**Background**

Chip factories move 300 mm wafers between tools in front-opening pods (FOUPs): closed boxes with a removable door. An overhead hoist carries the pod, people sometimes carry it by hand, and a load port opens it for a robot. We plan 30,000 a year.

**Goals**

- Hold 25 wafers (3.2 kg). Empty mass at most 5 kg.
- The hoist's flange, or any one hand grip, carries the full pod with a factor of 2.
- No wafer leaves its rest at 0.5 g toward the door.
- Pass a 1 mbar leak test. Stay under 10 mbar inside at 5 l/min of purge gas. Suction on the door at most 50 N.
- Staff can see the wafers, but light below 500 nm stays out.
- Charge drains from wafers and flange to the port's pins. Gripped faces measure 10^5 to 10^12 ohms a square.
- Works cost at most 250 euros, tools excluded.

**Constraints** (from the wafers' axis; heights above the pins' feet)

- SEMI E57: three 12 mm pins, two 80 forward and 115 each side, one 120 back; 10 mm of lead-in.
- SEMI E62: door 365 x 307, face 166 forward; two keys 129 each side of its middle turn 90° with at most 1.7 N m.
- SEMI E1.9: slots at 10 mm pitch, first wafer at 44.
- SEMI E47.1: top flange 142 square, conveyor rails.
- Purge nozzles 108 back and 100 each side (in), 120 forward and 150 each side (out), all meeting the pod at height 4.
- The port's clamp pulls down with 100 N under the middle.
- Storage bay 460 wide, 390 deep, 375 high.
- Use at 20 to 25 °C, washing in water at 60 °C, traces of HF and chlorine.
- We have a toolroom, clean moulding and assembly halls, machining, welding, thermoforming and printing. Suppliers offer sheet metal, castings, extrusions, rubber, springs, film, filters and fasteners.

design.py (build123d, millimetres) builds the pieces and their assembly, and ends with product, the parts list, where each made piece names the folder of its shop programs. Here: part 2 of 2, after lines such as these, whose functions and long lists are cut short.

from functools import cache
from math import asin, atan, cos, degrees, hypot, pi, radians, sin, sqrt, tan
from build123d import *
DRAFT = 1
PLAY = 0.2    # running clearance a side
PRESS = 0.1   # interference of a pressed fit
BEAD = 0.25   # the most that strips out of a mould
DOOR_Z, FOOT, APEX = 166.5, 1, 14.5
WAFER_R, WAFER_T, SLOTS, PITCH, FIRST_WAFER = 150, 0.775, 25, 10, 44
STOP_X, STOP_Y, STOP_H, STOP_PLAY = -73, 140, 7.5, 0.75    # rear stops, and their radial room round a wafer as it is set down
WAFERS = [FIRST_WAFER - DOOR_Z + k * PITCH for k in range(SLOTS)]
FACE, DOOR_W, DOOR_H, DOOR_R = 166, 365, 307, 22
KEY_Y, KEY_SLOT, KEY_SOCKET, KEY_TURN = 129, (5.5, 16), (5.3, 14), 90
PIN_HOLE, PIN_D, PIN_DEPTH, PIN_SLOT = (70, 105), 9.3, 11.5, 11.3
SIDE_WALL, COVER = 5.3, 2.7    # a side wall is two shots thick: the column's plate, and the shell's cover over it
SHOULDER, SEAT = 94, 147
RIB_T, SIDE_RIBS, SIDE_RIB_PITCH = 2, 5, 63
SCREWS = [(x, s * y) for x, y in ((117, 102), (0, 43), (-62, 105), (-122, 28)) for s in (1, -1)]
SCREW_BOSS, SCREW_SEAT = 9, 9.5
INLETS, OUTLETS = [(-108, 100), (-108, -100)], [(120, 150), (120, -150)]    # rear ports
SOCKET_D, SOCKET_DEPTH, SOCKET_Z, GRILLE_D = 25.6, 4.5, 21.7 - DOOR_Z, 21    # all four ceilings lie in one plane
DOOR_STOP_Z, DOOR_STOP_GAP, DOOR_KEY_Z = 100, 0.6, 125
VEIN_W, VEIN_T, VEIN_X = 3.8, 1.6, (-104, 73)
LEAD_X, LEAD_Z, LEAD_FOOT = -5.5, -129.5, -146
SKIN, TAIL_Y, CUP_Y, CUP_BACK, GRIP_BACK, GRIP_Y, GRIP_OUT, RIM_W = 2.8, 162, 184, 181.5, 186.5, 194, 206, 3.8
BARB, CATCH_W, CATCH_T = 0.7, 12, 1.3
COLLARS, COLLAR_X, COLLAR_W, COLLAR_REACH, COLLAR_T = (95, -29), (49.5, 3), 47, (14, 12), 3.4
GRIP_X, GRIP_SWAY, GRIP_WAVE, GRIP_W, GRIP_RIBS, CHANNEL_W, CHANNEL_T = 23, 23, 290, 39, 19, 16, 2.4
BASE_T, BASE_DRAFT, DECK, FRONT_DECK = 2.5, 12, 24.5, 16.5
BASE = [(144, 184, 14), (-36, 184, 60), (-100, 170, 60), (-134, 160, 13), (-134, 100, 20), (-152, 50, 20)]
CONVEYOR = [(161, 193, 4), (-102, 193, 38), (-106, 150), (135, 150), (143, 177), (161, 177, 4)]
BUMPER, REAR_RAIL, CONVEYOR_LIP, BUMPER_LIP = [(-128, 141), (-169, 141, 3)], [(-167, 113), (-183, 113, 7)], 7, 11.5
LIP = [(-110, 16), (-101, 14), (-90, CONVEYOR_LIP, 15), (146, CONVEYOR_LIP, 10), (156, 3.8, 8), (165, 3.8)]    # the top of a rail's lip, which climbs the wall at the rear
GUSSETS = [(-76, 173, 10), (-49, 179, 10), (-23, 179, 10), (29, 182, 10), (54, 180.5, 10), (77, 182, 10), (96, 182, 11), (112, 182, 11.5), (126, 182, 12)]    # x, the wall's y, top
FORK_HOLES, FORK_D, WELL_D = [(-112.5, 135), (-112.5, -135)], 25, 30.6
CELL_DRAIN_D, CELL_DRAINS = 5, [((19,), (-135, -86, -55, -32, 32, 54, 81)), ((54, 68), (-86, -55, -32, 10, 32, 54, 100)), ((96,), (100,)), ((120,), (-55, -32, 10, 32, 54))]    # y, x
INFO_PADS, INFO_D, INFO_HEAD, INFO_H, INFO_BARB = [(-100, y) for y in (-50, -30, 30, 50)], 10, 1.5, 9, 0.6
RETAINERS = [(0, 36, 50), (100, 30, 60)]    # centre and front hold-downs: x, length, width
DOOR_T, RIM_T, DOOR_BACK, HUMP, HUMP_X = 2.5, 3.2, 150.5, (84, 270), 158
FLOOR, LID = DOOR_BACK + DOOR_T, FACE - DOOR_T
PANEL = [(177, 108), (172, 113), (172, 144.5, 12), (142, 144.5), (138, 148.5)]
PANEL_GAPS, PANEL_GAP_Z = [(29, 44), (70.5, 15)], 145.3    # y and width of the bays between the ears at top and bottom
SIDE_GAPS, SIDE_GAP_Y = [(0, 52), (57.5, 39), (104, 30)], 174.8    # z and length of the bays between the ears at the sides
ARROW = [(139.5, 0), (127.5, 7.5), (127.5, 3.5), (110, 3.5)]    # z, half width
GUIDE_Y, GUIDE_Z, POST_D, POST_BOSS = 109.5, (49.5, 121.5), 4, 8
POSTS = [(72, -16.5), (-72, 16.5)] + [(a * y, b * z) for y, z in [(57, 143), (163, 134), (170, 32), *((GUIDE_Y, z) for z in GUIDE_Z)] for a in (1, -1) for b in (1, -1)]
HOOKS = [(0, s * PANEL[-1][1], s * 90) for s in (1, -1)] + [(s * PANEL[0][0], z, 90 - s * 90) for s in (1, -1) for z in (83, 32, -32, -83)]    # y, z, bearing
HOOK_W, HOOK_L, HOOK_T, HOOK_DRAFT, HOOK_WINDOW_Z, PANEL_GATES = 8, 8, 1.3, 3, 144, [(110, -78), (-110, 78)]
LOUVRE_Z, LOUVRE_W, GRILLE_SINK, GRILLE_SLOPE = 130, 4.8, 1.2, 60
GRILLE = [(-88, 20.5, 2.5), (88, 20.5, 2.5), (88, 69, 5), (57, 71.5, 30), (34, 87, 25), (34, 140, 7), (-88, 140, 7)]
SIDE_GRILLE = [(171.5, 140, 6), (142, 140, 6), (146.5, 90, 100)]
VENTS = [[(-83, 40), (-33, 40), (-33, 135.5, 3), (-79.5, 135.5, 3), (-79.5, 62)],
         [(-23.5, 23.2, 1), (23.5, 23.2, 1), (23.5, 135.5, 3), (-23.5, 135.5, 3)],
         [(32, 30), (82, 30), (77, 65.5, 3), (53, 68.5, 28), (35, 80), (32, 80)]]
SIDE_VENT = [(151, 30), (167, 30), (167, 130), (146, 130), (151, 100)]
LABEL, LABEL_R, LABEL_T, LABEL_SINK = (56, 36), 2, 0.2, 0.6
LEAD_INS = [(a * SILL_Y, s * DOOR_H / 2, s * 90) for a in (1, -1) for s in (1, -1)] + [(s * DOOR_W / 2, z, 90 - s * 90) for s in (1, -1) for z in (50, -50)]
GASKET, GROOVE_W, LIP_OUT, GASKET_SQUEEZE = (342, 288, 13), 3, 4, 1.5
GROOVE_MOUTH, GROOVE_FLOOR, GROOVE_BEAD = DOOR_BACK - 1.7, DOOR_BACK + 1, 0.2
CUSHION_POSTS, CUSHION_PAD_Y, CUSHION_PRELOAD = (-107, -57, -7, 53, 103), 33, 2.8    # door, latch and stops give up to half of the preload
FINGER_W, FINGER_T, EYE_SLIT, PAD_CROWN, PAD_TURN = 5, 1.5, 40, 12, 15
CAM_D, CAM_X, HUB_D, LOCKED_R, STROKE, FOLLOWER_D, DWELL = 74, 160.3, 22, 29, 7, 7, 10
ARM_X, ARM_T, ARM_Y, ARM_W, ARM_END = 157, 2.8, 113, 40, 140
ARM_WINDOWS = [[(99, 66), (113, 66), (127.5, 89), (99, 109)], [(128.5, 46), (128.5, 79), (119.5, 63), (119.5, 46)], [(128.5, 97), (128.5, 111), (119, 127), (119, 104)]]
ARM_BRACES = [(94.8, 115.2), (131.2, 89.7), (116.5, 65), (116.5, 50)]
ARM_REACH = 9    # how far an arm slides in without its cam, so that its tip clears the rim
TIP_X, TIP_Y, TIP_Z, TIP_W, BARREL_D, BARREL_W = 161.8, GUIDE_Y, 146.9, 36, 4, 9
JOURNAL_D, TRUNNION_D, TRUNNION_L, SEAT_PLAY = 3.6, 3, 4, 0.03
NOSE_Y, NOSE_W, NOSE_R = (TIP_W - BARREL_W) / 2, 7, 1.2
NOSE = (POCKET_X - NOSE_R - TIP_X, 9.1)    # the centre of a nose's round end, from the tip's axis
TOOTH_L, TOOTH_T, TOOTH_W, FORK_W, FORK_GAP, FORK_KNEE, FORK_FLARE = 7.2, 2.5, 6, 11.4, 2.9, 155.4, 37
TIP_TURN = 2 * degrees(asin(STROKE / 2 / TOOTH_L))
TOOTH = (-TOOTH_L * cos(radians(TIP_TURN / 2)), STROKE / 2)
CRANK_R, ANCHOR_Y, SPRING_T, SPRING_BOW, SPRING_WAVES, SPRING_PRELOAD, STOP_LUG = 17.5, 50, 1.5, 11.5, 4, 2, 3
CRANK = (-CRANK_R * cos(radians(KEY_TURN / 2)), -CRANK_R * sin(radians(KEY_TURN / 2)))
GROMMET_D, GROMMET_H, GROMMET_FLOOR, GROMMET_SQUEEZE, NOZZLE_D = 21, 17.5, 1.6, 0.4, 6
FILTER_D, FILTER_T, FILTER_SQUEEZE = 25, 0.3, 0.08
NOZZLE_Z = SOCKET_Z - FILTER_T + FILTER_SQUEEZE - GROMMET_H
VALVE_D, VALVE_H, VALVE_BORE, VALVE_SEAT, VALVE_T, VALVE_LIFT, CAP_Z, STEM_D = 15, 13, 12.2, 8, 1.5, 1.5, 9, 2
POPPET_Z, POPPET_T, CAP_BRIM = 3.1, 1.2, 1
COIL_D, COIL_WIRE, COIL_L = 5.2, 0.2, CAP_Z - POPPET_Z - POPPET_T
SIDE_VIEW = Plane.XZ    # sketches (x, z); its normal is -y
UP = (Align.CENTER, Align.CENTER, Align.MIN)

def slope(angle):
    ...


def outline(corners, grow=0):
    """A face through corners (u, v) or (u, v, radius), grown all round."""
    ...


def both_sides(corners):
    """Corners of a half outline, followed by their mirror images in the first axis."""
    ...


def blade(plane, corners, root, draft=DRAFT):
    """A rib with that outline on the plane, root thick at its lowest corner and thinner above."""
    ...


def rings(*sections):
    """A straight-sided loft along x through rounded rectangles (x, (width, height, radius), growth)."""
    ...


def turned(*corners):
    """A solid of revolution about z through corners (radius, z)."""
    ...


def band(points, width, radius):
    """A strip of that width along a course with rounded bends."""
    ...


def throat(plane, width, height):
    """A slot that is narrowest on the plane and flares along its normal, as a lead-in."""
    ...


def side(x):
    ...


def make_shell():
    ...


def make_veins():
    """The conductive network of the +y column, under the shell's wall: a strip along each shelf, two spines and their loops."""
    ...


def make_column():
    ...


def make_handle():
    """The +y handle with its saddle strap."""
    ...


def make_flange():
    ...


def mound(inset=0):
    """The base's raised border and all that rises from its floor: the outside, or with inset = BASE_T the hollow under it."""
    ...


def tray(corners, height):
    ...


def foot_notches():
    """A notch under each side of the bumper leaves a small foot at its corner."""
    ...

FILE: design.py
def base_holes():
    """Every opening through the base."""
    with BuildPart() as part:
        with Locations(*[(x, y, FOOT + BASE_T + 1) for x, y in FORK_HOLES]):
            Cone(FORK_D / 2 - 0.3, FORK_D / 2 + 0.2, DECK, align=UP)
        # The ledge round each purge hole carries the grommet's shoulder
        with Locations(*[(x, y, FRONT_DECK - BASE_T) for x, y in INLETS + OUTLETS]):
            Cylinder(GROMMET_D / 2 + 0.5, 2 * BASE_T, align=UP)
        with Locations(*[(x, y, SCREW_SEAT - BASE_T) for x, y in SCREWS]):
            Cylinder(2.5, BASE_T, align=UP)
        with Locations(*[(x, y, FOOT + INFO_HEAD) for x, y in INFO_PADS]):
            Cone(INFO_D / 2, INFO_D / 2 + 0.08, INFO_H - INFO_HEAD, align=UP)
        for s in (1, -1):
            add(throat(Plane((LEAD_X, s * (side(LEAD_X) - COVER - VEIN_T / 2), DECK - BASE_T + 0.6)), VEIN_W - PRESS, VEIN_T + 1))
        for x, length, width in RETAINERS:
            with Locations((x, 0, FOOT + 9)):
                Box(length - 20, width - 14, 2 * BASE_T)
        # Wash water drains from each cell between the ribs
        with Locations(*[(x, s * y, FOOT) for rows, places in CELL_DRAINS for y in rows for x in places for s in (1, -1)]):
            Cone(CELL_DRAIN_D / 2, CELL_DRAIN_D / 2 + BASE_T * slope(DRAFT), BASE_T, align=UP)
    return part.part


@cache
def make_base():
    wall_y, floor = BASE[0][1], FOOT + BASE_T
    with BuildPart() as rail:
        add(tray(CONVEYOR, LIP[0][1]))
        with BuildSketch(SIDE_VIEW):
            add(outline([*LIP, (LIP[-1][0], DECK), (LIP[0][0], DECK)]))
        extrude(amount=-DOOR_W, mode=Mode.SUBTRACT)
        for x, y, top in GUSSETS:
            toe = CONVEYOR[0][1] - BASE_T - (0.5 if x > -70 else 2.5)
            add(blade(Plane.YZ.offset(x), [(y - 1.5, floor - 1), (y - 1.5, top), (y + 1.5, top, 1), (toe, floor + 0.5), (toe + 0.1, floor - 1)], RIB_T + 0.4))
        with Locations((0, wall_y - 5, 0)):
            add(blade(SIDE_VIEW, [(135, floor - 1), (135, 12.5), (138, 12.5, 1), (149, floor + 0.5), (149.2, floor - 1)], RIB_T + 0.4))
        mirror(about=Plane.XZ)
    with BuildPart() as part:
        add([mound(), rail.part, tray(both_sides(BUMPER), BUMPER_LIP), tray(both_sides(REAR_RAIL), CONVEYOR_LIP)])
        with Locations(*[(x, y, FOOT) for x, y in INFO_PADS]):
            Cone(INFO_D / 2 + 2, INFO_D / 2 + 1.8, INFO_H, align=UP)
        for places, bore in ((FORK_HOLES, FORK_D), (INLETS + OUTLETS, WELL_D + 0.6)):
            with Locations(*[(x, y, (DECK if x < 0 else FRONT_DECK) - 1) for x, y in places]):
                Cone(bore / 2 + 2.2, bore / 2 + 2, 3.5, align=UP)
        with Locations(*[(x, y, FRONT_DECK) for x, y in INLETS + OUTLETS]):
            Cone(WELL_D / 2, WELL_D / 2 + 0.4, DECK - FRONT_DECK + 4, align=UP, mode=Mode.SUBTRACT)
        # A round collar and a slotted one take the shell's front bosses, and set the grooves to the door
        for grow, taper, mode in ((2, DRAFT, Mode.ADD), (0, -2, Mode.SUBTRACT)):
            with BuildSketch(Plane.XY.offset(SCREW_SEAT)):
                d = SCREW_BOSS + 0.15 + 2 * grow
                with Locations(SCREWS[0]):
                    Circle(d / 2)
                with Locations(SCREWS[1]):
                    SlotOverall(d + 1.2, d, rotation=90)
            extrude(amount=BASE_T, taper=taper, mode=mode)
        add([mound(BASE_T), base_holes(), *foot_notches()], mode=Mode.SUBTRACT)
    return part.part


def make_info_plug():
    """Its head takes the port's sensing pin; two legs snap over the base's collar."""
    r, catch = INFO_D / 2 - 0.1, INFO_H + PLAY
    with BuildPart() as part:
        add(turned((0, INFO_HEAD), (r, INFO_HEAD), (r, catch), (r + INFO_BARB, catch), (r + INFO_BARB, catch + 0.5), (r - 0.2, catch + 2.5), (0, catch + 2.5)))
        Box(2 * INFO_D, 4, 2 * INFO_H, align=UP, mode=Mode.INTERSECT)
        Box(2 * r - 3.2, INFO_D, 2 * INFO_H, align=UP, mode=Mode.SUBTRACT)
        add(turned((0, 0), (r + 1.4, 0.3), (r + 1.4, INFO_HEAD), (0, INFO_HEAD + 0.3)))
    return part.part


def panel_outline(grow=0):
    return outline(both_sides(PANEL + [(-c[0], *c[1:]) for c in PANEL[::-1]]), grow)


def rim_places(places=HOOKS):
    """At each place (y, z, bearing) under the panel, y points into the door and x out through its rim."""
    return [Pos(LID, y, z) * Rot(bearing, 0, 0) * Rot(0, 0, 90) for y, z, bearing in places]


def tip_places():
    """On each latch tip's axis, z points out through the rim."""
    return [Rot(turn, 0, 0) * Pos(TIP_X, y, TIP_Z) for turn in (0, 180) for y in (TIP_Y, -TIP_Y)]


def rim_slots(length=5):
    """Openings in the housing's rim for the tips' noses, the arms' forks and the panel's hooks."""
    top = LID - PLAY
    with BuildPart() as part:
        for y, width, floor in [(0, FORK_W + 0.6, FLOOR)] + [(y, BARREL_W + 0.6, FLOOR - 1.5) for y in (NOSE_Y, -NOSE_Y)]:
            with Locations(*tip_places()), Locations(((top + floor) / 2 - TIP_X, y, PANEL[-1][1] - 0.5 - TIP_Z)):
                Box(top - floor, width, length, align=UP)
        with Locations(*rim_places()), Locations((-0.5, HOOK_L - PLAY)):
            Box(length, LID - FLOOR - HOOK_L + PLAY, HOOK_W + 1, align=(Align.MIN, Align.MIN, Align.CENTER))
    return part.part


def gasket_groove():
    """A bead on each side of its mouth keeps the gasket's barbs in."""
    half = GROOVE_W / 2
    flank = [(GROOVE_FLOOR, half - GROOVE_BEAD - 0.05), (GROOVE_MOUTH + 1.1, half), (GROOVE_MOUTH + 0.6, half - GROOVE_BEAD), (GROOVE_MOUTH, half - GROOVE_BEAD)]
    return rings(*[(x, GASKET, out) for x, out in flank]).cut(rings(*[(x, GASKET, -out) for x, out in flank]))


@cache
def door_well():
    """The room in the housing under the panel."""
    with BuildPart() as part:
        with BuildSketch(Plane.YZ.offset(FACE)):
            add(panel_outline(0.3))
        extrude(amount=FLOOR - FACE, taper=DRAFT)
    return part.part


@cache
def make_door_housing():
    with BuildPart() as part:
        with BuildSketch(Plane.YZ.offset(LID)):
            RectangleRounded(DOOR_W, DOOR_H, DOOR_R)
        extrude(amount=DOOR_T)
        with BuildSketch(Plane.YZ.offset(LID)):
            add(panel_outline(0.3 + RIM_T))
        extrude(amount=DOOR_BACK - LID, taper=DRAFT)
        add(door_well(), mode=Mode.SUBTRACT)
        # The hump that makes room for the cushion
        add(rings((FLOOR, (*HUMP, 12), DOOR_T), (HUMP_X + DOOR_T, (*HUMP, 12), DOOR_T - 4)))
        add(rings((DOOR_BACK, (*HUMP, 12), 1), (HUMP_X, (*HUMP, 12), -3)), mode=Mode.SUBTRACT)
        # Beaded posts for the cushion
        r, neck = (POST_D + PRESS) / 2, DOOR_T + PLAY
        with Locations(*[Pos(HUMP_X, 0, z) * Rot(0, -90, 0) for z in CUSHION_POSTS]):
            add(turned((0, 0), (r, 0), (r, neck), (r + BEAD, neck + BEAD), (r - 0.4, neck + 1.5), (0, neck + 1.5)))
        # Walls of the gasket's groove
        with BuildSketch(Plane.YZ.offset(DOOR_BACK)):
            for grow, mode in ((GROOVE_W, Mode.ADD), (-GROOVE_W, Mode.SUBTRACT)):
                RectangleRounded(GASKET[0] + 2 * grow, GASKET[1] + 2 * grow, GASKET[2] + grow, mode=mode)
        extrude(amount=GROOVE_MOUTH - DOOR_BACK)
        add(gasket_groove(), mode=Mode.SUBTRACT)
        # Ramps lead the lip into the frame, and two lugs at the top let the door in one way up only
        deep = LID - DOOR_BACK
        with Locations(*rim_places(LEAD_INS)):
            add(blade(Plane.XY, [(-3, 0), (0, 0), (-2.4, deep - 1), (-3, deep - 1)], DOOR_T))
        with Locations(*rim_places([(s * DOOR_W / 2, DOOR_KEY_Z, 90 - s * 90) for s in (1, -1)])):
            add(blade(Plane.XY, [(-8, 0), (0, 0), (-1, deep), (-8, deep)], RIM_T))
        # Bosses for the panel's posts; eight of them also guide the arms
        with Locations(*[Pos(FLOOR, y, z) * Rot(0, 90, 0) for y, z in POSTS]):
            Cone(POST_BOSS / 2, POST_BOSS / 2 - 0.12, LID - FLOOR, align=UP)
            Cylinder(POST_D / 2, LID - FLOOR, align=UP, mode=Mode.SUBTRACT)
        # Cam pivots, spring posts and the arms' slideways
        with BuildSketch(Plane.YZ.offset(FLOOR)):
            with PolarLocations(KEY_Y, 2):
                Circle(HUB_D / 2 + PLAY + 2)
                Circle(HUB_D / 2 + PLAY, mode=Mode.SUBTRACT)
                # The cam's lug swings in this gap, whose ends stop it
                with Locations((-STOP_LUG / sqrt(2), 0)):
                    Rectangle(HUB_D, HUB_D, rotation=-KEY_TURN / 2, align=Align.MIN, mode=Mode.SUBTRACT)
            # This collar takes the panel's round socket but not its long one, so the panel fits one way
            with Locations(PIN_HOLE):
                Circle(PIN_D / 2 + 4)
                Circle(PIN_D / 2 + 2.4, mode=Mode.SUBTRACT)
        extrude(amount=3)
        with Locations(*[Pos(FLOOR, y, 0) * Rot(0, 90, 0) for y in (ANCHOR_Y, -ANCHOR_Y)]):
            Cone(POST_D / 2, POST_D / 2 - 0.12, LID - FLOOR - PLAY, align=UP)
        with BuildSketch(Plane.YZ.offset(FLOOR)):
            with GridLocations(2 * ARM_Y, 184, 2, 2), GridLocations(ARM_W - 7, 0, 2, 1):
                Rectangle(1.6, 90)
        extrude(amount=ARM_X - PLAY - FLOOR, taper=DRAFT)
        # Each tip turns in the corner between the rim and four ledges
        for span, d in ((FORK_W + 3.3, JOURNAL_D), (TIP_W + TRUNNION_L, TRUNNION_D)):
            with BuildSketch(Plane.YZ.offset(FLOOR)):
                with GridLocations(2 * TIP_Y, 2 * TIP_Z, 2, 2), GridLocations(span, 0, 2, 1):
                    Rectangle(2.3, 6)
            extrude(amount=TIP_X - d / 2 - SEAT_PLAY - FLOOR, taper=DRAFT)
        add(rim_slots(), mode=Mode.SUBTRACT)
    return part.part


def grilles():
    """The room that the grilles take out of the panel: sunk fields with windows, which half-round louvres cross."""
    pair = lambda corners: [outline(corners), outline(corners).rotate(Axis.Z, 180)]
    with BuildPart() as part:
        with BuildSketch(Plane.YZ.offset(FACE)):
            add(pair(GRILLE) + pair(both_sides(SIDE_GRILLE)))
        extrude(amount=-GRILLE_SINK, taper=GRILLE_SLOPE)
        with BuildSketch(Plane.YZ.offset(FACE - GRILLE_SINK)):
            for corners in VENTS + [SIDE_VENT, [(y, -z) for y, z in SIDE_VENT]]:
                add(pair(corners))
        extrude(amount=GRILLE_SINK - DOOR_T, taper=3)
        with BuildSketch(SIDE_VIEW):
            with Locations((LID - 0.1, 0)), GridLocations(0, PITCH, 1, 2 * LOUVRE_Z // PITCH + 1):
                Circle(LOUVRE_W / 2)
        extrude(amount=DOOR_W, both=True, mode=Mode.SUBTRACT)
        # Pads stay under the posts that stand in the side fields
        with BuildSketch(Plane.YZ.offset(FACE)):
            with Locations(*[(y, z) for y, z in POSTS if abs(y) > KEY_Y]):
                Circle(POST_D / 2 + 1.5)
        extrude(amount=-DOOR_T, taper=-10, mode=Mode.SUBTRACT)
    return part.part


@cache
def panel_openings():
    """Hook windows, key slots and the registration sockets, all open to the face."""
    with BuildPart() as part:
        with BuildSketch(Plane.YZ.offset(FACE)):
            with GridLocations(0, 2 * HOOK_WINDOW_Z, 1, 2):
                Rectangle(HOOK_W, 3.5)
        extrude(amount=-DOOR_T, taper=22)
        with BuildSketch(Plane.YZ.offset(LID)):
            with GridLocations(2 * KEY_Y, 0, 2, 1):
                RectangleRounded(*KEY_SLOT, 1)
        extrude(amount=DOOR_T, taper=-15)
        with BuildSketch(Plane.YZ.offset(FACE - PIN_DEPTH)):
            add(pin_seats(0))
        extrude(amount=PIN_DEPTH, taper=-0.6)
        with BuildSketch(Plane.YZ.offset(FACE)):
            add(pin_seats(1.5))
        extrude(amount=-1.5, taper=45)
    return part.part


def pin_seats(grow):
    """A hole and a slot for the port's registration pins."""
    with BuildSketch() as sketch:
        with Locations(PIN_HOLE):
            Circle(PIN_D / 2 + grow)
        with Locations((-PIN_HOLE[0], -PIN_HOLE[1])):
            SlotOverall(PIN_SLOT + 2 * grow, PIN_D + 2 * grow, rotation=Vector(1, 0).get_angle(Vector(PIN_HOLE)))
    return sketch.sketch


@cache
def make_door_panel():
    with BuildPart() as part:
        with BuildSketch(Plane.YZ.offset(LID)):
            add(panel_outline())
            for y, width in PANEL_GAPS + [(TIP_Y, TIP_W + 0.6)]:
                with GridLocations(2 * y, 2 * PANEL_GAP_Z + 10, 2, 2):
                    RectangleRounded(width, 10, 0.5 if y == TIP_Y else 3, mode=Mode.SUBTRACT)
            for z, length in SIDE_GAPS:
                with GridLocations(2 * SIDE_GAP_Y + 10, 2 * z, 2, 2 if z else 1):
                    RectangleRounded(10, length, 3, mode=Mode.SUBTRACT)
        extrude(amount=DOOR_T)
        # Lugs shut the tips' trunnions in
        with BuildSketch(Plane.YZ.offset(LID)):
            with GridLocations(2 * TIP_Y, 2 * TIP_Z - TRUNNION_D - RIB_T - 2 * PLAY, 2, 2), GridLocations(TIP_W + TRUNNION_L, 0, 2, 1):
                Rectangle(3, RIB_T)
        extrude(amount=PLAY - TRUNNION_D)
        with BuildSketch(Plane.YZ.offset(LID)):
            add(pin_seats(2.2))
        extrude(amount=FLOOR + PLAY - LID, taper=DRAFT)
        # Six-sided posts, whose corners crush in the housing's bosses
        with BuildSketch(Plane.YZ.offset(LID)):
            with Locations(*POSTS):
                RegularPolygon(POST_D / 2 + PRESS, 6)
        extrude(amount=-6)
        chamfer(part.faces().filter_by(Plane.YZ).filter_by_position(Axis.X, LID - 6.1, LID - 5.9).edges(), 0.4)
        with Locations(*rim_places()):
            add(blade(Plane.XY, [(0, 0), (0.08, HOOK_L), (BARB, HOOK_L), (BARB, HOOK_L + 0.5), (-0.1, HOOK_L + 2.2), (0.15 - HOOK_T, HOOK_L + 2.2), (-HOOK_T, 0)], HOOK_W, HOOK_DRAFT))
        # Shallow recesses: label, rings round the keys, and dimples at posts and gates
        with BuildSketch(Plane.YZ.offset(FACE)):
            RectangleRounded(LABEL[0] + 10, LABEL[1] + 2.5, 4)
            with GridLocations(2 * KEY_Y, 0, 2, 1):
                Circle(13)
                Circle(11.5, mode=Mode.SUBTRACT)
            with Locations(*POSTS):
                Circle(POST_D / 2 + 0.5)
            with Locations(*PANEL_GATES):
                Circle(6)
                Circle(2, mode=Mode.SUBTRACT)
        extrude(amount=-LABEL_SINK, mode=Mode.SUBTRACT)
        # Two arrows point up
        with BuildSketch(Plane.YZ.offset(FACE)):
            with GridLocations(2 * GUIDE_Y, 0, 2, 1):
                add(outline([(y, z) for z, y in both_sides(ARROW)[:-1]]))
        extrude(amount=-LABEL_SINK / 2, mode=Mode.SUBTRACT)
        add([grilles(), panel_openings()], mode=Mode.SUBTRACT)
    return part.part


def make_label():
    with BuildPart() as part:
        with BuildSketch():
            RectangleRounded(*LABEL, LABEL_R)
        extrude(amount=LABEL_T)
    return part.part


def cam_slots(width, first=-2, out=0):
    """Two slots along the followers' course. It dwells at both ends, where no arm can turn the cam back; the play lies on the idle side."""
    points = []
    for angle in range(first, KEY_TURN + 3, 2):
        share = min(max((angle - DWELL) / (KEY_TURN - 2 * DWELL), 0), 1)
        r = LOCKED_R + out - STROKE / 2 + (STROKE / 2 + PLAY / 2 - SEAT_PLAY) * cos(pi * share)
        points.append(Vector(0, r).rotate(Axis.Z, angle))
    course = Edge.make_spline(points)
    beside = lambda share, turn: course @ share + (course % share).rotate(Axis.Z, turn) * width / 2
    with BuildSketch() as sketch:
        with BuildLine():
            for turn, end, way in ((90, 0, 180), (-90, 1, 0)):
                Spline(*[beside(k / 30, turn) for k in range(31)])
                ThreePointArc(beside(end, 90), beside(end, way), beside(end, -90))
        make_face()
    return [sketch.face(), sketch.face().rotate(Axis.Z, 180)]


@cache
def make_cam():
    """Built about its own axis, x. A disc with two rimmed slots; a slit beside each leaves a damping finger."""
    top = LID - PLAY
    with BuildPart() as part:
        with BuildSketch(Plane.YZ.offset(CAM_X)):
            Circle(CAM_D / 2)
        extrude(amount=top - 0.6 - CAM_X)
        with BuildSketch(Plane.YZ.offset(CAM_X)):
            Circle(HUB_D / 2)
            add(cam_slots(FOLLOWER_D + 4))
        extrude(amount=top - CAM_X)
        with BuildSketch(Plane.YZ.offset(CAM_X)):
            add(cam_slots(FOLLOWER_D + PLAY) + cam_slots(1.6, 48, FOLLOWER_D / 2 + 3.5))
        extrude(amount=top - CAM_X, mode=Mode.SUBTRACT)
        # Hub, and the SEMI E62 socket for the key's head
        with BuildSketch(Plane.YZ.offset(CAM_X)):
            Circle(HUB_D / 2)
            Rectangle(HUB_D / 2 + 2.5, STOP_LUG, rotation=KEY_TURN / 2, align=(Align.MIN, Align.CENTER))
        extrude(amount=FLOOR + PLAY - CAM_X, taper=0.6)
        with BuildSketch(Plane.YZ.offset(FLOOR + PLAY)):
            Circle(HUB_D / 2 - 2)
            Rectangle(KEY_SOCKET[0] + 4, HUB_D, mode=Mode.SUBTRACT)
        extrude(amount=CAM_X - FLOOR - PLAY, taper=DRAFT, mode=Mode.SUBTRACT)
        with BuildSketch(Plane.YZ.offset(FLOOR + 2)):
            RectangleRounded(*KEY_SOCKET, 0.5)
        extrude(amount=top - FLOOR - 2, taper=-0.6, mode=Mode.SUBTRACT)
        with BuildSketch(Plane.YZ.offset(top)):
            RectangleRounded(KEY_SLOT[0] + 1.2, KEY_SLOT[1], 1.5)
        extrude(amount=-1, taper=35, mode=Mode.SUBTRACT)
        # Crank pin, pointed to find the spring's eye, and cored from the front
        r, long = POST_D / 2, CAM_X - FLOOR - 0.5
        with Locations(Pos(CAM_X, *CRANK) * Rot(0, -90, 0)):
            add(turned((0, 0), (r, 0), (r - 0.06, long - 1.5), (r - 1, long), (0, long)))
        with BuildSketch(Plane.YZ.offset(top)):
            with Locations(CRANK):
                Circle(r)
        extrude(amount=-1.6, mode=Mode.SUBTRACT)
    return part.part


def fork_window():
    """The flared window in an arm's end, which takes the tip's tooth."""
    z, half = TIP_Z + TOOTH[1], FORK_GAP / 2
    flank = lambda x: half + (x - FORK_KNEE) * slope(FORK_FLARE)
    corners = [(z - half, FLOOR), (z - half, FORK_KNEE), (z - flank(CAM_X), CAM_X), (z + 8, CAM_X), (z + 8, ARM_X), (z + flank(ARM_X), ARM_X), (z + half, FORK_KNEE), (z + half, FLOOR)]
    return blade(Plane((0, TIP_Y, 0), x_dir=(0, 0, 1), z_dir=(0, 1, 0)), corners, TOOTH_W + 2 * PLAY, -DRAFT)


@cache
def make_latch_arm():
    """The upper arm on the +y side, latched."""
    y0, y1, top = ARM_Y - ARM_W / 2, ARM_Y + ARM_W / 2, ARM_X + ARM_T
    f0, f1, end = TIP_Y - FORK_W / 2, TIP_Y + FORK_W / 2, TIP_Z + TOOTH[1] + 3.9
    with BuildPart() as part:
        with BuildSketch(Plane.YZ.offset(ARM_X)):
            add(outline([(KEY_Y + 5, LOCKED_R - 5, 4), (y1, 45), (y1, 113, 10), (f1 + 5, ARM_END, 3), (f1, ARM_END, 2), (f1, end), (f0, end), (f0, ARM_END, 2), (y0, ARM_END, 2), (y0, 46, 5), (KEY_Y - 4, LOCKED_R - 5, 4)]))
            with Locations(*[(GUIDE_Y, z + ARM_REACH / 2) for z in GUIDE_Z]):
                SlotOverall(POST_BOSS + ARM_REACH + 1, POST_BOSS + 2 * PLAY, rotation=90, mode=Mode.SUBTRACT)
            # Windows leave a light truss
            for window in ARM_WINDOWS:
                add(outline([(*c, 1.5) for c in window]), mode=Mode.SUBTRACT)
        extrude(amount=ARM_T)
        # Edge ribs and a K of braces stiffen it, and run under the panel
        with BuildSketch(Plane.YZ.offset(top)):
            for y, end_z in ((y0 + 1.5, ARM_END - 2), (y1 - 1.5, 110)):
                with Locations((y, 50)):
                    Rectangle(RIB_T, end_z - 50, align=(Align.CENTER, Align.MIN))
            add(band(ARM_BRACES, RIB_T, 1.5))
        extrude(amount=LID - PLAY - top, taper=DRAFT)
        # The fork slides on the housing's floor
        with BuildSketch(Plane.YZ.offset(ARM_X)):
            with Locations((TIP_Y, end)):
                Rectangle(FORK_W, 9, align=(Align.CENTER, Align.MAX))
        extrude(amount=FLOOR + SEAT_PLAY - ARM_X, taper=DRAFT)
        add(fork_window(), mode=Mode.SUBTRACT)
        # Hollow follower with a lead-in
        r, high = FOLLOWER_D / 2, LID - PLAY - top
        with Locations(Pos(top, KEY_Y, LOCKED_R) * Rot(0, 90, 0)):
            add(turned((1.5, 0), (r, 0), (r, high - 0.7), (r - 0.7, high), (1.5, high)))
    return part.part


@cache
def make_latch_tip():
    """Built about its own axis, y, and latched. Its noses swing freely into the frame's pocket, then roll on its face and draw the door home."""
    x, z = NOSE
    with BuildPart() as part:
        with Locations(Rot(90, 0, 0)):
            Cylinder(TRUNNION_D / 2, TIP_W + 2 * TRUNNION_L)
            Cylinder(JOURNAL_D / 2, TIP_W)
            with Locations((0, 0, NOSE_Y), (0, 0, -NOSE_Y)):
                Cylinder(BARREL_D / 2, BARREL_W)
        with BuildSketch(SIDE_VIEW.offset(NOSE_Y), SIDE_VIEW.offset(-NOSE_Y)):
            add(outline([(-1.3, 0), (1.3, 0), (x + NOSE_R - 0.3, z - 2.5), (x + NOSE_R - 0.05, z - 0.2), (x - NOSE_R + 0.05, z - 0.2)]))
            with Locations(NOSE):
                Circle(NOSE_R)
        extrude(amount=NOSE_W / 2, both=True)
        # The tooth by which the arm turns it
        with BuildSketch(SIDE_VIEW.rotated((0, TIP_TURN / 2, 0))):
            add(outline(both_sides([(0, JOURNAL_D / 2 - 0.05), (-TOOTH_L, TOOTH_T / 2)])))
            with Locations((-TOOTH_L, 0)):
                Circle(TOOTH_T / 2)
        extrude(amount=TOOTH_W / 2, both=True)
    return part.part


def spring_line():
    """The arcs along the middle of the cam spring, from the housing's post to the cam's crank, and its two eyes."""
    anchor, crank = Vector(ANCHOR_Y, 0), Vector(KEY_Y + CRANK[0], CRANK[1])
    way = (crank - anchor).normalized()
    anchor, crank = anchor - way * SPRING_PRELOAD / 2, crank + way * SPRING_PRELOAD / 2    # moulded longer than it sits
    bow, start, step = Vector(way.Y, -way.X) * SPRING_BOW, anchor + way * 3, way * ((crank - anchor).length - 6) / SPRING_WAVES
    return [(start + step * k, start + step * (k + 0.5) + bow * (-1) ** k, start + step * (k + 1)) for k in range(SPRING_WAVES)], anchor, crank


@cache
def make_cam_spring():
    """A waved spring that throws the cam over centre and holds it on either stop."""
    waves, *eyes = spring_line()
    with BuildPart() as part:
        with BuildSketch(Plane.YZ.offset(FLOOR + PLAY)):
            with BuildLine():
                for wave in waves:
                    ThreePointArc(*wave)
                offset(amount=SPRING_T / 2)
            make_face()
        with BuildSketch(Plane.YZ.offset(FLOOR + PLAY)):
            with Locations(*eyes):
                Circle(POST_D / 2 + 1.4)
        extrude(amount=CAM_X - FLOOR - 2 * PLAY, taper=0.6)
        with BuildSketch(Plane.YZ.offset(FLOOR)):
            with Locations(*eyes):
                Circle(POST_D / 2 + 0.1)
        extrude(amount=LID - FLOOR, mode=Mode.SUBTRACT)
    return part.part


@cache
def make_gasket():
    """A loop with a foot whose barbs lie behind the beads of the door's groove, and a slanted lip that the frame bends."""
    neck, barb, top, tip = GROOVE_W / 2 - GROOVE_BEAD + 0.04, GROOVE_W / 2 + 0.3, GROOVE_MOUTH - 0.1, SEAT - GASKET_SQUEEZE
    flank = [(GROOVE_FLOOR, neck - 0.3), (GROOVE_MOUTH + 1.1, barb), (GROOVE_MOUTH + 0.6, neck), (top, neck)]
    with BuildPart() as part:
        add(rings(*[(x, GASKET, out) for x, out in flank], (tip, GASKET, LIP_OUT + 1.2)))
        add(rings(*[(x, GASKET, -out) for x, out in flank], (top - 0.2, GASKET, -0.3), (tip, GASKET, LIP_OUT)), mode=Mode.SUBTRACT)
    return part.part


# The bottom of a finger's V. The closing door first slides each wafer back on to its stops
CUSHION_X = sqrt(WAFER_R ** 2 - CUSHION_PAD_Y ** 2) + STOP_PLAY * WAFER_R / STOP_X - CUSHION_PRELOAD
FINGER = [(HUMP_X, 6), (CUSHION_X + 2.5, CUSHION_PAD_Y - 2), (CUSHION_X + 2.5, CUSHION_PAD_Y + 2)]    # its face toward the door


@cache
def make_cushion():
    """A spine with a pair of spring fingers for each wafer. Its slit eyes spring over the door's beaded posts."""
    with BuildPart() as finger:
        # The V is crowned, and turned to face the wafer's rim
        with Locations(Pos(CUSHION_X, CUSHION_PAD_Y) * Rot(0, 0, PAD_TURN) * Pos(PAD_CROWN, 0)):
            add(turned(*both_sides([(0, FINGER_W / 2), (PAD_CROWN + 1.5, FINGER_W / 2), (PAD_CROWN + 1.5, FINGER_W / 2 - 0.65), (PAD_CROWN, WAFER_T / 2)])))
        with Locations((CUSHION_X - 1, CUSHION_PAD_Y)):
            Box(5, 4, FINGER_W, mode=Mode.INTERSECT)
        with BuildSketch():
            add(outline(FINGER + [(x - FINGER_T, y) for x, y in FINGER[::-1]]))
        extrude(amount=FINGER_W / 2, both=True)
        mirror(about=Plane.XZ)
    with BuildPart() as part:
        with BuildSketch(Plane.YZ.offset(HUMP_X)):
            with Locations((0, (WAFERS[0] + WAFERS[-1]) / 2)):
                RectangleRounded(2 * FINGER[0][1], SLOTS * PITCH + 6, 3)
            with Locations(*[(0, z) for z in CUSHION_POSTS]):
                Circle(POST_D / 2, mode=Mode.SUBTRACT)
                SlotOverall(EYE_SLIT, 1.2, rotation=90, mode=Mode.SUBTRACT)
        extrude(amount=-DOOR_T)
        with Locations(*[(0, 0, z + WAFER_T / 2) for z in WAFERS]):
            add(finger.part)
    return part.part

def make_grommet():
    """Its face takes the port's nozzle. The base bears on a bead under its shoulder, its band seals in the socket, and its rim clamps the filter."""
    r, bore, band, rim = GROMMET_D / 2, VALVE_D / 2 - 0.2, SOCKET_D / 2 + GROMMET_SQUEEZE, FILTER_D / 2 - 0.1
    ledge, lip = FRONT_DECK - DOOR_Z - NOZZLE_Z, GROMMET_FLOOR + VALVE_H
    bead = [(r, ledge + 0.6), (r + 0.8, ledge + 0.6), (r + 1.2, ledge - GROMMET_SQUEEZE), (r + 1.8, ledge - GROMMET_SQUEEZE), (r + 2.2, ledge + 0.6)]
    head = [(band, ledge + 1), (band, GROMMET_H - 2), (rim, GROMMET_H - 1), (rim, GROMMET_H), (rim - 1.4, GROMMET_H)]
    return turned((NOZZLE_D / 2, 0), (r, 0), *bead, *head, (bore - 0.5, lip + 0.8), (bore - 0.5, lip), (bore, lip), (bore, GROMMET_FLOOR), (NOZZLE_D / 2, GROMMET_FLOOR))


def make_filter():
    return turned((0, 0), (FILTER_D / 2, 0), (FILTER_D / 2, FILTER_T), (0, FILTER_T))


def make_valve_body():
    r, bore, top = VALVE_D / 2, VALVE_BORE / 2, VALVE_H - CAP_BRIM
    return turned((VALVE_SEAT / 2, 0), (r, 0), (r - 0.18, top), (bore + 0.3, top), (bore, top - 0.8), (bore, CAP_Z), (bore - 0.4, VALVE_T), (VALVE_SEAT / 2, VALVE_T))


def make_valve_seat():
    """A rubber ring in the body's floor, with a narrow lip for the poppet."""
    r, out, top = VALVE_SEAT / 2, VALVE_BORE / 2 - 0.25, POPPET_Z - 0.6
    return turned((r, VALVE_T), (out, VALVE_T), (out, top), (r + 0.8, top), (r + 0.45, POPPET_Z), (r + 0.15, POPPET_Z), (r, top))


def make_poppet():
    """Its nose leads it back on to the seat."""
    r, top, stop, end = VALVE_SEAT / 2 + 0.8, POPPET_Z + POPPET_T, CAP_Z - VALVE_LIFT, VALVE_H - VALVE_LIFT
    guide = COIL_D / 2 - COIL_WIRE - 0.3
    return turned((0, POPPET_Z - 0.8), (r - 2, POPPET_Z - 0.8), (r - 1, POPPET_Z), (r, POPPET_Z), (r, top), (guide, top), (guide - 0.5, stop), (STEM_D / 2, stop), (STEM_D / 2 - 0.05, end), (0, end))


def make_valve_cap():
    """Guides the poppet's stem. Its brim is shut in between the body and the grommet."""
    r, hole, brim, top = (VALVE_BORE + PRESS) / 2, STEM_D / 2 + 0.1, VALVE_D / 2 - 0.2, VALVE_H - CAP_BRIM
    with BuildPart() as part:
        add(turned((hole, CAP_Z), (r - 0.03, CAP_Z), (r, top), (brim, top), (brim, VALVE_H), (r - 0.85, VALVE_H), (r - 0.9, CAP_Z + VALVE_T), (hole, CAP_Z + VALVE_T)))
        with Locations((0, 0, CAP_Z)), PolarLocations(4, 6):
            Cylinder(1.1, VALVE_T, align=UP, mode=Mode.SUBTRACT)
    return part.part


def make_valve_spring():
    return turned((COIL_D / 2 - COIL_WIRE, 0), (COIL_D / 2, 0), (COIL_D / 2, COIL_L), (COIL_D / 2 - COIL_WIRE, COIL_L))


def make_screw():
    return turned((0, -16), (0.4, -16), (2.1, -12.6), (2.1, 0), (4, 0), (4, 2), (2.6, 3.5), (0, 3.5))


def other_hand(piece):
    return piece.mirror(Plane.XZ)


def both_hands(*pieces):
    return [*pieces, *map(other_hand, pieces)]


if __name__ == "__main__":
    MID = DOOR_Z - FOOT
    pod, turn = Pos(0, 0, MID), Rot(180, 0, 0)
    filters = [pod * Pos(x, y, SOCKET_Z - FILTER_T) for x, y in INLETS + OUTLETS]
    grommets = [f * Pos(0, 0, FILTER_SQUEEZE - GROMMET_H) for f in filters]
    valves = [g * Pos(0, 0, GROMMET_FLOOR) for g in grommets[:2]]
    valves += [g * Pos(0, 0, GROMMET_FLOOR + VALVE_H) * turn for g in grommets[2:]]    # the outlets' valves are reversed
    assembly = Compound(children=[
        pod * make_shell(),  # Shell-1
        pod * make_column(),  # Right column-1
        pod * other_hand(make_column()),  # Left column-1
        pod * make_veins(),  # Right veins-1
        pod * other_hand(make_veins()),  # Left veins-1
        pod * make_handle(),  # Right handle-1
        pod * other_hand(make_handle()),  # Left handle-1
        pod * make_flange(),  # Robotic flange-1
        Pos(0, 0, -FOOT) * make_base(),  # Base-1
        *[Pos(x, y, SCREW_SEAT - BASE_T - FOOT) * turn * make_screw() for x, y in SCREWS],  # Base screw
        *[Pos(x, y, 0) * make_info_plug() for x, y in INFO_PADS[::2]],  # Info plug
        pod * make_door_housing(),  # Door housing-1
        pod * make_door_panel(),  # Door panel-1
        pod * Plane.YZ.offset(FACE - LABEL_SINK).location * make_label(),  # Label-1
        *[pod * t * Pos(0, KEY_Y, 0) * make_cam() for t in (Rot(), turn)],  # Cam
        *[pod * t * make_cam_spring() for t in (Rot(), turn)],  # Cam spring
        *[pod * t * make_latch_arm() for t in (Rot(), turn)],  # Right latch arm
        *[pod * t * other_hand(make_latch_arm()) for t in (turn, Rot())],  # Left latch arm
        *[pod * t * make_latch_tip() for t in tip_places()],  # Latch tip
        pod * make_gasket(),  # Door gasket-1
        pod * make_cushion(),  # Wafer cushion-1
        *[f * make_filter() for f in filters],  # Filter disc
        *[g * make_grommet() for g in grommets],  # Purge grommet
        *[v * make_valve_body() for v in valves],  # Valve body
        *[v * make_valve_seat() for v in valves],  # Valve seat
        *[v * make_poppet() for v in valves],  # Poppet
        *[v * Pos(0, 0, CAP_Z - COIL_L) * make_valve_spring() for v in valves],  # Valve spring
        *[v * make_valve_cap() for v in valves],  # Valve cap
    ])

    AMBER, GRAPHITE, BLACK = "clear #ff6000 plastic", "#4a4a4e plastic", "black plastic"
    made = {"Shell": ("PC", AMBER), "Right column": ("PC", AMBER), "Left column": ("PC", AMBER),
            "Right veins": ("PEEK ESD", BLACK), "Left veins": ("PEEK ESD", BLACK),
            "Right handle": ("PC ESD", "#303033 plastic"), "Left handle": ("PC ESD", "#303033 plastic"),
            "Robotic flange": ("PC ESD", GRAPHITE), "Base": ("PC ESD", GRAPHITE), "Info plug": ("PC", BLACK),
            "Door housing": ("PC ESD", BLACK), "Door panel": ("PC", AMBER), "Label": ("PET", "white plastic"),
            "Cam": ("PEEK ESD", GRAPHITE), "Cam spring": ("PEEK ESD", GRAPHITE),
            "Right latch arm": ("PC ESD", GRAPHITE), "Left latch arm": ("PC ESD", GRAPHITE), "Latch tip": ("PEEK ESD", "#77777c plastic"),
            "Door gasket": ("TPE", "grey rubber"), "Wafer cushion": ("PEEK ESD", BLACK), "Purge grommet": ("rubber FKM", "black rubber"),
            "Valve body": ("PP", "white plastic"), "Poppet": ("PP", "white plastic"), "Valve cap": ("PP", "white plastic"),
            "Valve seat": ("rubber FKM", "black rubber"), "Valve spring": ("stainless steel 304", "stainless steel")}
    pieces = {name: {"folder": name.lower().replace(" ", "_"), "material": material, "finish": finish} for name, (material, finish) in made.items()}
    pieces["Cam spring"]["flexible"] = True
    pieces["Base screw"] = {"bought": "TAPPING 4.2x16", "finish": "stainless steel"}
    pieces["Filter disc"] = {"bought": "PTFE membrane gas filter disc 25 x 0.3, backed, 0.2 l/min per cm2 and mbar", "material": "PTFE", "finish": "white plastic", "grams": 0.1}

    HANDS, PORTS, SIDES = ("Right", "Left"), (1, 2, 3, 4), ((1, 1), (2, -1))
    arms = [(n, f"{hand} latch arm-{n}", f"{hand.lower()} arm {n}", s * way) for n, s in SIDES for hand, way in zip(HANDS, (1, -1))]
    tips = dict(zip(("right arm 1", "left arm 2", "right arm 2", "left arm 1"), enumerate(tip_places(), 1)))    # the number and place of each arm's tip
    unlatched = {"key 1": KEY_TURN, "key 2": KEY_TURN}
    point = lambda place, z: list((place * Pos(0, 0, z)).position)
    each = lambda name, numbers=PORTS: [f"{name}-{n}" for n in numbers]
    put = lambda copies, way, travel: {"put": copies, "from": way, "travel": travel}
    OUT, IN, ABOVE, BELOW = [1, 0, 0], [-1, 0, 0], [0, 0, 1], [0, 0, -1]

    product = {
        "name": "300 mm wafer FOUP",
        "yearly": 30000,
        "pieces": pieces,
        "bodies": {"pod": [],
                   "door": ["Door housing-1", "Door panel-1", "Label-1", "Door gasket-1", "Wafer cushion-1", *each("Cam spring", (1, 2))],
                   **{f"cam {n}": [f"Cam-{n}"] for n, _ in SIDES},
                   **{body: [copy] for _, copy, body, _ in arms},
                   **{f"tip {k}": [f"Latch tip-{k}"] for k, _ in tips.values()},
                   **{f"poppet {n}": [f"Poppet-{n}"] for n in PORTS}},
        "joins": [*[[f"{hand} column-1", f"{hand} veins-1", "overmould"] for hand in HANDS],
                  *[["Shell-1", f"{hand} {insert}-1", "overmould"] for hand in HANDS for insert in ("column", "veins")],
                  *[[f"{hand} handle-1", "Shell-1", "snap"] for hand in HANDS],
                  *[[plug, "Base-1", "snap"] for plug in each("Info plug", (1, 2))],
                  *[[copy, "Door housing-1", "press"] for copy in ("Door panel-1", "Door gasket-1")],
                  *[[copy, "Door housing-1", "snap"] for copy in ("Door panel-1", "Wafer cushion-1")],
                  ["Label-1", "Door panel-1", "glue"],
                  *[[f"Purge grommet-{n}", "Shell-1", "press"] for n in PORTS],
                  *[[f"Valve body-{n}", f"Purge grommet-{n}", "press"] for n in PORTS],
                  *[[f"{name}-{n}", f"Valve body-{n}", "press"] for name in ("Valve seat", "Valve cap") for n in PORTS]],
        "joints": [{"name": "door", "type": "slide", "on": "pod", "moves": "door", "at": [FACE, 0, MID], "axis": OUT, "range": [0, 150], "after": unlatched, "comes_out": True},
                   *[{"name": f"key {n}", "type": "hinge", "on": "door", "moves": f"cam {n}", "at": [CAM_X, s * KEY_Y, MID], "axis": IN, "range": [0, KEY_TURN],
                      "holds_by": [f"Cam spring-{n}", f"Cam-{n}"]} for n, s in SIDES],
                   *[{"name": body, "type": "slide", "on": "door", "moves": body, "at": [ARM_X, (3 - 2 * n) * ARM_Y, MID + way * GUIDE_Z[0]], "axis": [0, 0, -way], "range": [0, STROKE]}
                     for n, _, body, way in arms],
                   *[{"name": f"tip {k}", "type": "hinge", "on": "door", "moves": f"tip {k}", "at": point(pod * place, 0), "axis": [0, -1 if k < 3 else 1, 0], "range": [0, round(TIP_TURN) + 2]}
                     for k, place in tips.values()],
                   *[{"name": f"valve {n}", "type": "slide", "on": "pod", "moves": f"poppet {n}", "at": point(v, CAP_Z), "axis": ABOVE if n < 3 else BELOW, "range": [0, VALVE_LIFT]}
                     for n, v in zip(PORTS, valves)]],
        "followers": [*[{"joint": body, "between": [copy, f"Cam-{n}"], "pushed": True} for n, copy, body, _ in arms],
                      *[{"joint": f"tip {tips[body][0]}", "between": [f"Latch tip-{tips[body][0]}", copy], "pushed": True} for _, copy, body, _ in arms]],
        "stops": [*[{"joint": f"key {n}", "at": at, "between": [f"Cam-{n}", "Door housing-1"]} for n, _ in SIDES for at in (0, KEY_TURN)],
                  *[{"joint": f"valve {n}", "at": at, "between": [f"Poppet-{n}", f"{seat}-{n}"]} for n in PORTS for at, seat in ((0, "Valve seat"), (VALVE_LIFT, "Valve cap"))]],
        # The gasket is drawn as moulded; the frame bends its lip back
        "bends": [["Door gasket-1", "Shell-1"]],
        "springs": [*[{"copy": f"Cam spring-{n}", "from": ["door", [FLOOR + 2, s * ANCHOR_Y, MID]], "to": [f"cam {n}", [FLOOR + 2, s * (KEY_Y + CRANK[0]), MID + s * CRANK[1]]]} for n, s in SIDES],
                    *[{"copy": f"Valve spring-{n}", "from": ["pod", point(v, CAP_Z)], "to": [f"poppet {n}", point(v, CAP_Z - COIL_L)]} for n, v in zip(PORTS, valves)]],
        # Columns and shell are moulded over their inserts
        "order": [*[{"group": f"{hand} shelves", "steps": [{"put": [f"{hand} veins-1"]}, put([f"{hand} column-1"], [0, -s, 0], 30)]} for hand, s in zip(HANDS, (1, -1))],
                  {"put": ["@Right shelves"]}, put(["@Left shelves"], [0, -1, 0], 30), put(["Shell-1"], IN, 280),
                  put(each("Filter disc"), BELOW, 30),
                  *[{"group": f"port {n}", "steps": [{"put": [f"Valve body-{n}"]},
                                                     *[put([f"{name}-{n}"], ABOVE if n < 3 else BELOW, 15) for name in ("Valve seat", "Poppet", "Valve spring", "Valve cap")],
                                                     put([f"Purge grommet-{n}"], BELOW, 20)]} for n in PORTS],
                  *[put([f"@port {n}"], BELOW, 30) for n in PORTS],
                  {"group": "base", "steps": [{"put": ["Base-1"]}, put(each("Info plug", (1, 2)), BELOW, 30)]},
                  put(["@base"], BELOW, 40), put(each("Base screw", range(1, len(SCREWS) + 1)), BELOW, 30),
                  put(["Robotic flange-1"], IN, 260),
                  put(["Right handle-1"], [0, 1, 0], 190), put(["Left handle-1"], [0, -1, 0], 190),
                  {"group": "door", "steps": [{"put": ["Door housing-1"]}, put(["Door gasket-1"], IN, 10), put(["Wafer cushion-1"], IN, 20)]},
                  put(["@door"], OUT, 40),
                  *[{"group": body, "steps": [{"put": [copy]}, put([f"Latch tip-{tips[body][0]}"], OUT, 15)]} for _, copy, body, _ in arms],
                  *[{"put": [f"@{body}"], "path": [[0, 0, -way * ARM_REACH], [20, 0, 0]]} for _, _, body, way in arms],
                  put(each("Cam spring", (1, 2)), OUT, 20), put(each("Cam", (1, 2)), OUT, 20), put(["Door panel-1"], OUT, 20), put(["Label-1"], OUT, 5)],
        "show": [{"move": unlatched, "seconds": 1.2}, {"move": {"door": 150}, "seconds": 1.8}, {"move": {"door": 0}, "seconds": 1.8}, {"move": {"key 1": 0, "key 2": 0}, "seconds": 1.2}],
        "spec": {"wafer": 300, "size": [350, 416, 335], "grams": 4400, "range_c": [20, 60], "celsius": [5, 60],
                 "wetted": ["Shell-1", *[f"{hand} {name}-1" for hand in HANDS for name in ("column", "veins")], "Door housing-1", "Door gasket-1", "Wafer cushion-1",
                            *[copy for name in ("Filter disc", "Purge grommet", "Valve body", "Valve seat", "Poppet", "Valve spring", "Valve cap") for copy in each(name)]],
                 "mates": [["Base-1", "FOUP base", [0, 0, -FOOT], ABOVE], ["Door panel-1", "FOUP door", [FACE, 0, MID], OUT], ["Right column-1", "wafer slots 300"]],
                 "work": [{"drive": f"key {n}", "by": "motor", "out": body, "travel": STROKE, "newtons": 40, "rated": 1700} for n, _, body, _ in arms[::2]],
                 # The full pod, by the flange or by the middle of a grip; the left handle bears the same as its mirror image
                 "loads": [{"on": "Robotic flange-1", "newtons": 80, "way": ABOVE},
                           {"on": "Right handle-1", "newtons": 80, "way": ABOVE, "at": [GRIP_X, GRIP_BACK, MID + sum(COLLARS) / 2]}],
                 # The port meters 5 l/min with the door shut (7 mbar in the pod), and gives its full 50 mbar, about 55 l/min, with the door off
                 "flows": [{"of": "nitrogen", "bar": 0.05, "in": point(v * Pos(VALVE_SEAT / 2 - 0.4, 0, 0), 0.1), "out": point(v * Pos(VALVE_SEAT / 2, 0, 0), VALVE_H - 1), "open": {f"valve {n}": VALVE_LIFT}, "shut": {f"valve {n}": 0}}
                           for n, v in zip(PORTS, valves)]},
    }
